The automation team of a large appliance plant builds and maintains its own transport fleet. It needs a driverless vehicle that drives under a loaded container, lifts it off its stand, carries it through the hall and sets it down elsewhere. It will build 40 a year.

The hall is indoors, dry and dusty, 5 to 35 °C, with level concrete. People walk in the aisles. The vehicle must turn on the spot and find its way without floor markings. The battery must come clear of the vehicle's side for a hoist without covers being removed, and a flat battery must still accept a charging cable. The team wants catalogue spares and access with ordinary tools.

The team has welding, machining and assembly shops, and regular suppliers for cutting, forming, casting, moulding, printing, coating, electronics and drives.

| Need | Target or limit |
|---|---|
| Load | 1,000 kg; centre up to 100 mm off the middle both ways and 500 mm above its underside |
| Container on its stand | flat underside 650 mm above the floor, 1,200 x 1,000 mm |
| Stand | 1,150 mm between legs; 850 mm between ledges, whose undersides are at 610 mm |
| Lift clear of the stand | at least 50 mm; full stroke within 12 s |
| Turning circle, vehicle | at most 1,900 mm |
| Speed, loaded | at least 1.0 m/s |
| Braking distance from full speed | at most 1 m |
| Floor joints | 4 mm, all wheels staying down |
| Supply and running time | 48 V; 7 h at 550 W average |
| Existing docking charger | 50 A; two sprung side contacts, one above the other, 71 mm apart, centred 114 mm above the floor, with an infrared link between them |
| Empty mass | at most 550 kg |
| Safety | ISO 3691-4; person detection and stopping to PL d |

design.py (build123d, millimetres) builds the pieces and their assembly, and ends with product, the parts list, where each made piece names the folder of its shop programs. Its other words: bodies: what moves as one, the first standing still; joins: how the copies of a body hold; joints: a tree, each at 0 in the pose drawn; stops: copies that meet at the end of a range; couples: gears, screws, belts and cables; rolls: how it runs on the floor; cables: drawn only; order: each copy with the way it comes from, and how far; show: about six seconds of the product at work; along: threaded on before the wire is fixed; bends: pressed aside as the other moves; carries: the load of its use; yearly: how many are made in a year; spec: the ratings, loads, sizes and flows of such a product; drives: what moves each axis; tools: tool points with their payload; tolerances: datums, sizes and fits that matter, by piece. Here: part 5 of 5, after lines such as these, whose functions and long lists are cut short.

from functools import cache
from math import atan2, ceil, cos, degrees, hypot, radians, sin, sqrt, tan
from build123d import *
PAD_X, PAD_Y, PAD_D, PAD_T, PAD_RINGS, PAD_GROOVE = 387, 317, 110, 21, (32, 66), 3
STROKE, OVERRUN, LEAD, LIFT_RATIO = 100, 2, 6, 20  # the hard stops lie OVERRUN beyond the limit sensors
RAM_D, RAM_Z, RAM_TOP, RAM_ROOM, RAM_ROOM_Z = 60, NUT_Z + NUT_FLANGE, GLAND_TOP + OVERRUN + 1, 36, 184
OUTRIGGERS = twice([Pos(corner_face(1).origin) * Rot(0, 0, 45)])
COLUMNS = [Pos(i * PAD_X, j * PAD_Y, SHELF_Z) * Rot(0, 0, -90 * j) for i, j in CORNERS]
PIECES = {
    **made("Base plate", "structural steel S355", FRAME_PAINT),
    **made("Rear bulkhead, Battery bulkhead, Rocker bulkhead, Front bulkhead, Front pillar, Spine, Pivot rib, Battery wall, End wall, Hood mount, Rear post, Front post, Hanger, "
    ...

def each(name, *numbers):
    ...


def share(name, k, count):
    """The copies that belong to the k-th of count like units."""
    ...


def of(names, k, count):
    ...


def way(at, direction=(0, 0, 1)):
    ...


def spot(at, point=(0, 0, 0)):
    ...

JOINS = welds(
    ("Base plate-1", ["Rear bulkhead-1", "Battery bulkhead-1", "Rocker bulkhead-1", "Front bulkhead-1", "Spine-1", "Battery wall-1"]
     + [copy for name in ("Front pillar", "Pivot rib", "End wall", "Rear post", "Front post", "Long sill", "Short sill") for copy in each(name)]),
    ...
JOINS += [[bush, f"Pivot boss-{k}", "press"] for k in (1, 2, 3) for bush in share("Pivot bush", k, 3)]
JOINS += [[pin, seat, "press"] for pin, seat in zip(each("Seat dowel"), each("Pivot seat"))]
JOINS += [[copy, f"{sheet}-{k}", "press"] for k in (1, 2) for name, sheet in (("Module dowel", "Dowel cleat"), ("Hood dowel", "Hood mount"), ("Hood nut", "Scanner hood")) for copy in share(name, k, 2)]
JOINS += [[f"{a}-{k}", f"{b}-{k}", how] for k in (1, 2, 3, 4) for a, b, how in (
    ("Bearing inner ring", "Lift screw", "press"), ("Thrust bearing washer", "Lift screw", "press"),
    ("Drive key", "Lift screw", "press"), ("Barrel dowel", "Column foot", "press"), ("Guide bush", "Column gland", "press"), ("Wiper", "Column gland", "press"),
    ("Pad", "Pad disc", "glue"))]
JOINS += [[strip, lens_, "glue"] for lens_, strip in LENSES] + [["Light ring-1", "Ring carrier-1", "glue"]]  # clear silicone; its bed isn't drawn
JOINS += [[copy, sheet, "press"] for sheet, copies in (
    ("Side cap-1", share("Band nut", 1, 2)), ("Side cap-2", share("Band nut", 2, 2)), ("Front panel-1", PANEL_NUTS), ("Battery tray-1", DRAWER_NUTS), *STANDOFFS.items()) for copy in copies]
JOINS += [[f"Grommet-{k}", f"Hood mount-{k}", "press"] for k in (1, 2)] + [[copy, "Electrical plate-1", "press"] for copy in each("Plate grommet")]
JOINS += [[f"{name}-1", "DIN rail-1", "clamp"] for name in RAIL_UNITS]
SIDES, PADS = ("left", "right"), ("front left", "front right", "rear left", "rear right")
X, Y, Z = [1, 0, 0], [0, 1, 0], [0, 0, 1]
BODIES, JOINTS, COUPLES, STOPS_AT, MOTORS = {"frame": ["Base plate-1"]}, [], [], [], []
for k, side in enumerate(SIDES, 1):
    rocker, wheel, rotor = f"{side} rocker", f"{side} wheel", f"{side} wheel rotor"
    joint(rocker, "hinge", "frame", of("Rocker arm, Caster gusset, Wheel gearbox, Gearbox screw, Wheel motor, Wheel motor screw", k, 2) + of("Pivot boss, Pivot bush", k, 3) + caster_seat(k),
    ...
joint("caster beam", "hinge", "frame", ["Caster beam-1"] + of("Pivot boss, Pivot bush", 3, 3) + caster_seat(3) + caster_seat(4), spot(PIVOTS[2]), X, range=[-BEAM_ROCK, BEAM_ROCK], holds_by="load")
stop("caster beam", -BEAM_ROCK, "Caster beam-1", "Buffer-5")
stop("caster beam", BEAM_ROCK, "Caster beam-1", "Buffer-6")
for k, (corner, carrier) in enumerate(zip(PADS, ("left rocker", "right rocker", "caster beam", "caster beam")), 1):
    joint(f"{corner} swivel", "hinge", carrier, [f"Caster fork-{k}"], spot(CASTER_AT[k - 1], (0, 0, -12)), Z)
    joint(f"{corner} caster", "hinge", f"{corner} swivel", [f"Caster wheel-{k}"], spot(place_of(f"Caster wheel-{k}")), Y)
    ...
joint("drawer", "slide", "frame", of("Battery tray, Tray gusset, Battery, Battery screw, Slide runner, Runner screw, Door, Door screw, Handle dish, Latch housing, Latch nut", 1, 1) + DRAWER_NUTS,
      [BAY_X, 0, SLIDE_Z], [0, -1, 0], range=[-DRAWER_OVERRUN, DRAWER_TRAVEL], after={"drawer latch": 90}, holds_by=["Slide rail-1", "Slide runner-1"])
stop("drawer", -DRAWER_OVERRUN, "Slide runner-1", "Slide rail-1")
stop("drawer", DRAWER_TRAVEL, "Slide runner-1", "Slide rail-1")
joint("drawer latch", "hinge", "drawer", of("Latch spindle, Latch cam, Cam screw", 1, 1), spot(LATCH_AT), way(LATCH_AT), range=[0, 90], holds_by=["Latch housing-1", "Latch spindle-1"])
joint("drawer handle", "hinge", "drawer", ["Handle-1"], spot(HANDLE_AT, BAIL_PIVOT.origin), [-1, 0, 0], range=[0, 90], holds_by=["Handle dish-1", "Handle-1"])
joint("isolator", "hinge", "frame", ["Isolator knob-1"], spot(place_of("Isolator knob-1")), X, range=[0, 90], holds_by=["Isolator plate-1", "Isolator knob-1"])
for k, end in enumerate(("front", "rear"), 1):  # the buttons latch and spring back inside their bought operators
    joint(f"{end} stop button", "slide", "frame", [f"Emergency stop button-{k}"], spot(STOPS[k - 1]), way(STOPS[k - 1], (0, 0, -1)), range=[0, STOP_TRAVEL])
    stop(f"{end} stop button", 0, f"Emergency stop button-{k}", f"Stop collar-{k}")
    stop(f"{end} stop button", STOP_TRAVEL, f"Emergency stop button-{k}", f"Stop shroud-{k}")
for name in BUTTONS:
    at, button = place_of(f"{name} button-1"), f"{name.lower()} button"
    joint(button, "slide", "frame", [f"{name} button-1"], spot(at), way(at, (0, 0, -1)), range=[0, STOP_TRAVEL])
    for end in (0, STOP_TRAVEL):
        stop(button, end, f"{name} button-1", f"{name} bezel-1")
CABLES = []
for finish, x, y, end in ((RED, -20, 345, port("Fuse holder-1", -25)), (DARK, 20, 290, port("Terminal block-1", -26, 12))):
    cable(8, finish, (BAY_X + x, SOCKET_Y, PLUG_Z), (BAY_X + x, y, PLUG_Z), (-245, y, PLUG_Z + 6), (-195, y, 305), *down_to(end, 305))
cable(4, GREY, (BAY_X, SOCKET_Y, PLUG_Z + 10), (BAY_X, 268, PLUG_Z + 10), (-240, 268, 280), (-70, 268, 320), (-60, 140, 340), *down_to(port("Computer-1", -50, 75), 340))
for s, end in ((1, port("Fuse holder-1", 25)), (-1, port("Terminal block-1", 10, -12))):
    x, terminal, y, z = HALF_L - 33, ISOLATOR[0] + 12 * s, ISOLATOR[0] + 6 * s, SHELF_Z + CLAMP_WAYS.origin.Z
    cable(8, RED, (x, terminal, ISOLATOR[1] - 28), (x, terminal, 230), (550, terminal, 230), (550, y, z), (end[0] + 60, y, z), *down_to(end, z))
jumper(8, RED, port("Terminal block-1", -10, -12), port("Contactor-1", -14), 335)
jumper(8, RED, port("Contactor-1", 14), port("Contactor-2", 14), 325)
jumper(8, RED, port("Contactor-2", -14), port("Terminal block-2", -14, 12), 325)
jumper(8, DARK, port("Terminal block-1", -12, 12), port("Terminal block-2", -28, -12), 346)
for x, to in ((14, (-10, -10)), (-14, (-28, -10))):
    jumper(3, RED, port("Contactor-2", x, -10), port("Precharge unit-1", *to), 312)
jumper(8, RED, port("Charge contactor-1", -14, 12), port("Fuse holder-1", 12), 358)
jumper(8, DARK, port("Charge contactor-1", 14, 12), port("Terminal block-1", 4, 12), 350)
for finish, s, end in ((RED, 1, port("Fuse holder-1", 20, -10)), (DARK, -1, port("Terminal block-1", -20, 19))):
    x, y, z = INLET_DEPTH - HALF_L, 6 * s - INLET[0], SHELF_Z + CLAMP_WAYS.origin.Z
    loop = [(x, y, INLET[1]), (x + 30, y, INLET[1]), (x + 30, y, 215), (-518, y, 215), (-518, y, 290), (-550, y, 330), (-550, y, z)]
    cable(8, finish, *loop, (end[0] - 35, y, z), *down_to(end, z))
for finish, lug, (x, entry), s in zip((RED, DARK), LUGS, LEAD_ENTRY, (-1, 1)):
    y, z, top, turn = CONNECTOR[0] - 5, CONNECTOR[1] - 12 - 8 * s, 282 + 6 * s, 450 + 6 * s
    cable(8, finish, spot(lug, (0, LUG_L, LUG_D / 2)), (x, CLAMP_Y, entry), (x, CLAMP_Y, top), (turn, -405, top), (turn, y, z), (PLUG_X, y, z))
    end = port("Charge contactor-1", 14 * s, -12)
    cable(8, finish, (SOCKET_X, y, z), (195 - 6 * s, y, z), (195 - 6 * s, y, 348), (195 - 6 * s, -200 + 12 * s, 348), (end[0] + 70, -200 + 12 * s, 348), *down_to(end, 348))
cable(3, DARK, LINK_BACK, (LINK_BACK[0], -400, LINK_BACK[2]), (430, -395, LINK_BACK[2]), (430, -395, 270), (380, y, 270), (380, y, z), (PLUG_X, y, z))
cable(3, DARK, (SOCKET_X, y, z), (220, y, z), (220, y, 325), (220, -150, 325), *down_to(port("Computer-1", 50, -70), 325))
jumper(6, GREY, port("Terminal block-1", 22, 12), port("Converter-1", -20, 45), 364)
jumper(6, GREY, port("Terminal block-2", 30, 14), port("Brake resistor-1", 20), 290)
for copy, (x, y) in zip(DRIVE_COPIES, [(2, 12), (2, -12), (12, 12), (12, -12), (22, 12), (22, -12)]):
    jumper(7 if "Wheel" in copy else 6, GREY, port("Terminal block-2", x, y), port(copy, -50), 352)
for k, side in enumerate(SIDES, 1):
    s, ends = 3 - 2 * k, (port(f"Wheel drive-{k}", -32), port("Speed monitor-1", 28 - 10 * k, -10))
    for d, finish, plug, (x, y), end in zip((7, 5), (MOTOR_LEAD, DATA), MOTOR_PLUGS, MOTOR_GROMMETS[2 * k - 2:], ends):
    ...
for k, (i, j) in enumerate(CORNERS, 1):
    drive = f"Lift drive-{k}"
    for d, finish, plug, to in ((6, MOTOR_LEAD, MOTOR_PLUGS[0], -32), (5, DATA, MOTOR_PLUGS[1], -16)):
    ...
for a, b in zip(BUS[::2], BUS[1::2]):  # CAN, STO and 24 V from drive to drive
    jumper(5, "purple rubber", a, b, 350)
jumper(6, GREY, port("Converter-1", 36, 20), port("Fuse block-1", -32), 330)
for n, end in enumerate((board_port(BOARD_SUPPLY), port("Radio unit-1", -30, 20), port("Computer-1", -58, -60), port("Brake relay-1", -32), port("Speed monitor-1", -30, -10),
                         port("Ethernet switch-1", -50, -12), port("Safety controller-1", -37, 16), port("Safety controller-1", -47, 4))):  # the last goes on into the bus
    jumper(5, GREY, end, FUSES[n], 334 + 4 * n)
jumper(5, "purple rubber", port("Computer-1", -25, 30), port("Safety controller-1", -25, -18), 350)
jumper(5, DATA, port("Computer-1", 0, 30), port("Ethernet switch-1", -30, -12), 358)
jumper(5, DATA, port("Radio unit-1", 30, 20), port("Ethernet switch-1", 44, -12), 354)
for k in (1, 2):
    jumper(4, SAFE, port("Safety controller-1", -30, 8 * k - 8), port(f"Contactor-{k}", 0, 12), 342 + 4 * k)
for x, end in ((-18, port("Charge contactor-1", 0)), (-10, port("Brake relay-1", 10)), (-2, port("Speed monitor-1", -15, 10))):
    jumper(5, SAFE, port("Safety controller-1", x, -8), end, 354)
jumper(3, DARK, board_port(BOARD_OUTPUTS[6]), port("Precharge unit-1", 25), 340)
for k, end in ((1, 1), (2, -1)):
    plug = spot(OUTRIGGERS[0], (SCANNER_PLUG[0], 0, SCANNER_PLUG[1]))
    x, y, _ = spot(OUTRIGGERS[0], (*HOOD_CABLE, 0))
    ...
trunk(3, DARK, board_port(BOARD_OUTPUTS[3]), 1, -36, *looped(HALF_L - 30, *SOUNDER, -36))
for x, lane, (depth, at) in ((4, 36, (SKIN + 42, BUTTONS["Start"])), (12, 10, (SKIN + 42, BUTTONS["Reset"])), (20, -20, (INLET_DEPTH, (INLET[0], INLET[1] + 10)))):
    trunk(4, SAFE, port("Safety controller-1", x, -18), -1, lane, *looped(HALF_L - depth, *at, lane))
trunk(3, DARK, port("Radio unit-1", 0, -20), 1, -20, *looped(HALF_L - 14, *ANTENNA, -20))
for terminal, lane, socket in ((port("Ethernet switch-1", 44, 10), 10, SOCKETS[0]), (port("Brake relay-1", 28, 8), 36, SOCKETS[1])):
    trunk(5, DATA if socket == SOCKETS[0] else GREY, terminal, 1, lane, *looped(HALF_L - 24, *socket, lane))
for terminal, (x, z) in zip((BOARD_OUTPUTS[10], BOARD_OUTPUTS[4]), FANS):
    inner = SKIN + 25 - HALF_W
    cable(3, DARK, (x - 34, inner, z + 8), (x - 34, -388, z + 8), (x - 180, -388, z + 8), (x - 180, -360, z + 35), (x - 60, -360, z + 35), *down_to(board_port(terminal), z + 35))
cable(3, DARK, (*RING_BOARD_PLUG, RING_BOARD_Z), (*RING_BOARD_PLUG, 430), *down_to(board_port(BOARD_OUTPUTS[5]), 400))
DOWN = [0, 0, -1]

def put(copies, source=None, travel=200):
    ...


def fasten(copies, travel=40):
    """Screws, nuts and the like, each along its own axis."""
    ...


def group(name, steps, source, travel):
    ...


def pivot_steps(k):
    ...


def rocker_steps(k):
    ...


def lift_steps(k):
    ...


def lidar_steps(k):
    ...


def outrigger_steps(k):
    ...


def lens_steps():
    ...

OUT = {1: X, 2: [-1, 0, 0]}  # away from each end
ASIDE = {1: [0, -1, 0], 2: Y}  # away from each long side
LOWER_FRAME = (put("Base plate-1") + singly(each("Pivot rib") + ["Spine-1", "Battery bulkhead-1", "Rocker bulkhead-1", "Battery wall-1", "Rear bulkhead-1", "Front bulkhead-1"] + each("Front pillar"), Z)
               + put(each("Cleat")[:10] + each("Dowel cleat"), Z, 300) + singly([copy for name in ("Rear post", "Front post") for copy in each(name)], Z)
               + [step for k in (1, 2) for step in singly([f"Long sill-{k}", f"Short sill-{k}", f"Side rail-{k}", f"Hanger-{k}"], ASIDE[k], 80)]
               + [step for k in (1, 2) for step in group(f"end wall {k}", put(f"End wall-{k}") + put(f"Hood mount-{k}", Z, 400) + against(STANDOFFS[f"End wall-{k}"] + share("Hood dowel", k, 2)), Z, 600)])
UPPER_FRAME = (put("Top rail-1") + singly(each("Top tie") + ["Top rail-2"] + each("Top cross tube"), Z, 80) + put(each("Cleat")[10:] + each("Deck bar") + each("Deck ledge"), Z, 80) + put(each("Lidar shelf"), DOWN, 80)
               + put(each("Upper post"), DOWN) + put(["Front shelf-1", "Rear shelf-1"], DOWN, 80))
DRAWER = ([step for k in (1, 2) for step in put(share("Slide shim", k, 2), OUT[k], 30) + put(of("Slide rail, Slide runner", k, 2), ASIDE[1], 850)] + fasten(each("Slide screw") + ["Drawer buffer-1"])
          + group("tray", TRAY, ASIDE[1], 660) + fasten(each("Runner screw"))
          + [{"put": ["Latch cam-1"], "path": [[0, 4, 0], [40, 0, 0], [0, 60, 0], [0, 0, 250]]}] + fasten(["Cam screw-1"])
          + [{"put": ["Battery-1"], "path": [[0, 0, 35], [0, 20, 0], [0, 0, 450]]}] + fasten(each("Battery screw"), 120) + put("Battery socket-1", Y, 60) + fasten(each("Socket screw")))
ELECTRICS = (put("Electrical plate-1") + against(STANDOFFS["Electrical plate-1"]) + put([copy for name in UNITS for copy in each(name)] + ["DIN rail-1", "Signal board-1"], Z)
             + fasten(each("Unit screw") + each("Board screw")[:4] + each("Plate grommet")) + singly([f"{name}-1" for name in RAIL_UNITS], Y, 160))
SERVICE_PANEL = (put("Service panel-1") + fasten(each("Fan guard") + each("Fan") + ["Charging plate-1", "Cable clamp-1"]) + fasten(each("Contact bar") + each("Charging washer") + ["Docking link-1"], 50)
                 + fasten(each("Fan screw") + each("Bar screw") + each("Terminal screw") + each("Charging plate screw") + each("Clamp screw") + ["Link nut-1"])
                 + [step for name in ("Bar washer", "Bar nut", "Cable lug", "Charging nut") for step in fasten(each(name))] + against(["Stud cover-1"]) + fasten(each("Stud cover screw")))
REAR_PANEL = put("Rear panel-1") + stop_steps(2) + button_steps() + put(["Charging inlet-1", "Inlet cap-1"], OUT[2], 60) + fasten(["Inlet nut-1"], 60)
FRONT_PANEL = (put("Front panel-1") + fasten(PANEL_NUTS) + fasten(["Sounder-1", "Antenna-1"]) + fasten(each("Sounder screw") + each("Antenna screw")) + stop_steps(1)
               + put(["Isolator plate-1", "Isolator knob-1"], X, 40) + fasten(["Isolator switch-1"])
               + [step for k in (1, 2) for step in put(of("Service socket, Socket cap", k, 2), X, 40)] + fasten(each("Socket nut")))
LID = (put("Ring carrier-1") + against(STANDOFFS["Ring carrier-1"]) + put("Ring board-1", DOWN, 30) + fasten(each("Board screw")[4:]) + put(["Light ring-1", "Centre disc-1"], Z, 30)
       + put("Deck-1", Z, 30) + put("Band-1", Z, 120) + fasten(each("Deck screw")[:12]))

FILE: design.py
# The harness is laid before the covers go on; until then the open pilot contact keeps the battery switched off.
ORDER = [
    *LOWER_FRAME,
    *[step for k in (1, 2) for step in group(f"skirt {k}", put(f"Skirt-{k}") + put(f"Scanner fender-{k}", way(OUTRIGGERS[k - 1], X), 60), OUT[k], 220)], *fasten(each("Skirt screw")), *lens_steps(),
    *fasten(each("Range sensor")), *fasten(each("Range sensor screw")),
    *DRAWER,
    *put(each("Buffer") + each("Beam spring"), Z, 550),
    *[step for k in (1, 2) for step in group(f"rocker {k}", rocker_steps(k), Z, 560)],
    *group("beam", put("Caster beam-1") + put("Pivot boss-3", X, 80) + put(each("Caster plate", 3, 4), DOWN) + pivot_steps(3), Z, 560), *fasten(each("Seat screw")),
    *[step for k in (1, 2, 3, 4) for step in put(of("Caster mount, Caster fork, Caster wheel", k, 4), DOWN)], *fasten(each("Caster screw")),
    *[step for k in (1, 2) for step in put(f"Wheel guard-{k}", ASIDE[3 - k], 120) + put(of("Wheel hub, Tyre", k, 2), ASIDE[3 - k], 120)], *fasten(each("Guard screw"), 500), *fasten(each("Wheel screw")),
    *put(each("Drive hatch"), DOWN, 15), *fasten(each("Hatch screw"), 15), *fasten(["Panel socket-1"]), *fasten(each("Connector screw")), *fasten(["Panel plug-1"]),
    *group("electrics", ELECTRICS, Z, 360), *put(each("Frame washer")[8:], Z, 40), *fasten(each("Plate screw")),
    *fasten(each("Module dowel")),
    *group("lift module", UPPER_FRAME + put("Cable trough-1", X, 1000) + fasten(each("Trough screw") + each("Cable clamp")[1:]) + fasten(each("Lead clamp screw"))
           + [step for k in (1, 2, 3, 4) for step in lift_steps(k)] + lidar_steps(1) + lidar_steps(2), Z, 300),
    *put(each("Frame washer")[:8], Z, 40), *fasten(each("Shelf screw")),
    *group("service panel", SERVICE_PANEL, ASIDE[1], 80), *put("Plain panel-1", Y, 80),
    *group("front panel", FRONT_PANEL, X, 120), *group("rear panel", REAR_PANEL, OUT[2], 120), *fasten(each("Panel screw")),
    *[step for k in (1, 2) for step in group(f"outrigger {k}", outrigger_steps(k), way(OUTRIGGERS[k - 1], X), 150)], *fasten(each("Hood screw") + each("Grommet")),
    *[step for k in (1, 2) for step in group(f"side cap {k}", put(f"Side cap-{k}") + fasten(share("Band nut", k, 2)) + put(f"Band end-{k}", ASIDE[k], 70) + fasten(share("Band screw", k, 2)), ASIDE[k], 110)],
    *put(each("End cap"), Z, 140), *fasten(each("Cap screw")),
    *group("lid", LID, Z, 140), *fasten(each("Deck screw")[12:] + each("Nut plate screw") + each("Eye bolt")),
    *[step for k in (1, 2, 3, 4) for step in group(f"pad {k}", put(f"Pad disc-{k}") + put(f"Pad-{k}", Z, 30), Z, 50)],
]

LIFTS = [f"{corner} lift" for corner in PADS]
product = {
    "name": "Lifting automated guided vehicle, 1000 kg",
    "yearly": 40,
    "pieces": PIECES,
    "bodies": BODIES,
    "joins": JOINS,
    "joints": JOINTS,
    "stops": STOPS_AT,
    "bends": [["Drawer buffer-1", "Battery tray-1"]] + [[spring, "Caster beam-1"] for spring in each("Beam spring")],
    "couples": COUPLES,
    "drives": MOTORS,
    "tools": [{"on": f"Pad-{k}", "at": spot(column, (0, 0, RAM_TOP + PAD_T)), "payload_kg": 250} for k, column in enumerate(COLUMNS, 1)],
    "rolls": {"along": X, "wheels": [[f"{side} wheel", f"Tyre-{k}"] for k, side in enumerate(SIDES, 1)] + [[f"{corner} caster", f"Caster wheel-{k}"] for k, corner in enumerate(PADS, 1)]},
    "carries": [{"on": each("Pad"), "newtons": 9810}],
    "cables": CABLES,
    "order": ORDER,
    "show": [{"move": {"roll": 700}, "seconds": 1.5}, {"move": {lift: STROKE for lift in LIFTS}, "seconds": 1.5}, {"move": {"roll": 0}, "seconds": 1.5},
             {"move": {lift: 0 for lift in LIFTS}, "seconds": 1.2}, {"move": {"drawer latch": 90, "drawer handle": 80}, "seconds": 0.4}, {"move": {"drawer": 500}, "seconds": 1}],
    "tolerances": {"together": [[shelf, "Dowel cleat"] for shelf in ("Front shelf", "Rear shelf")]},
    "spec": {"grams": 400000, "volts": 48, "watts": 550, "run_hours": 7},
}
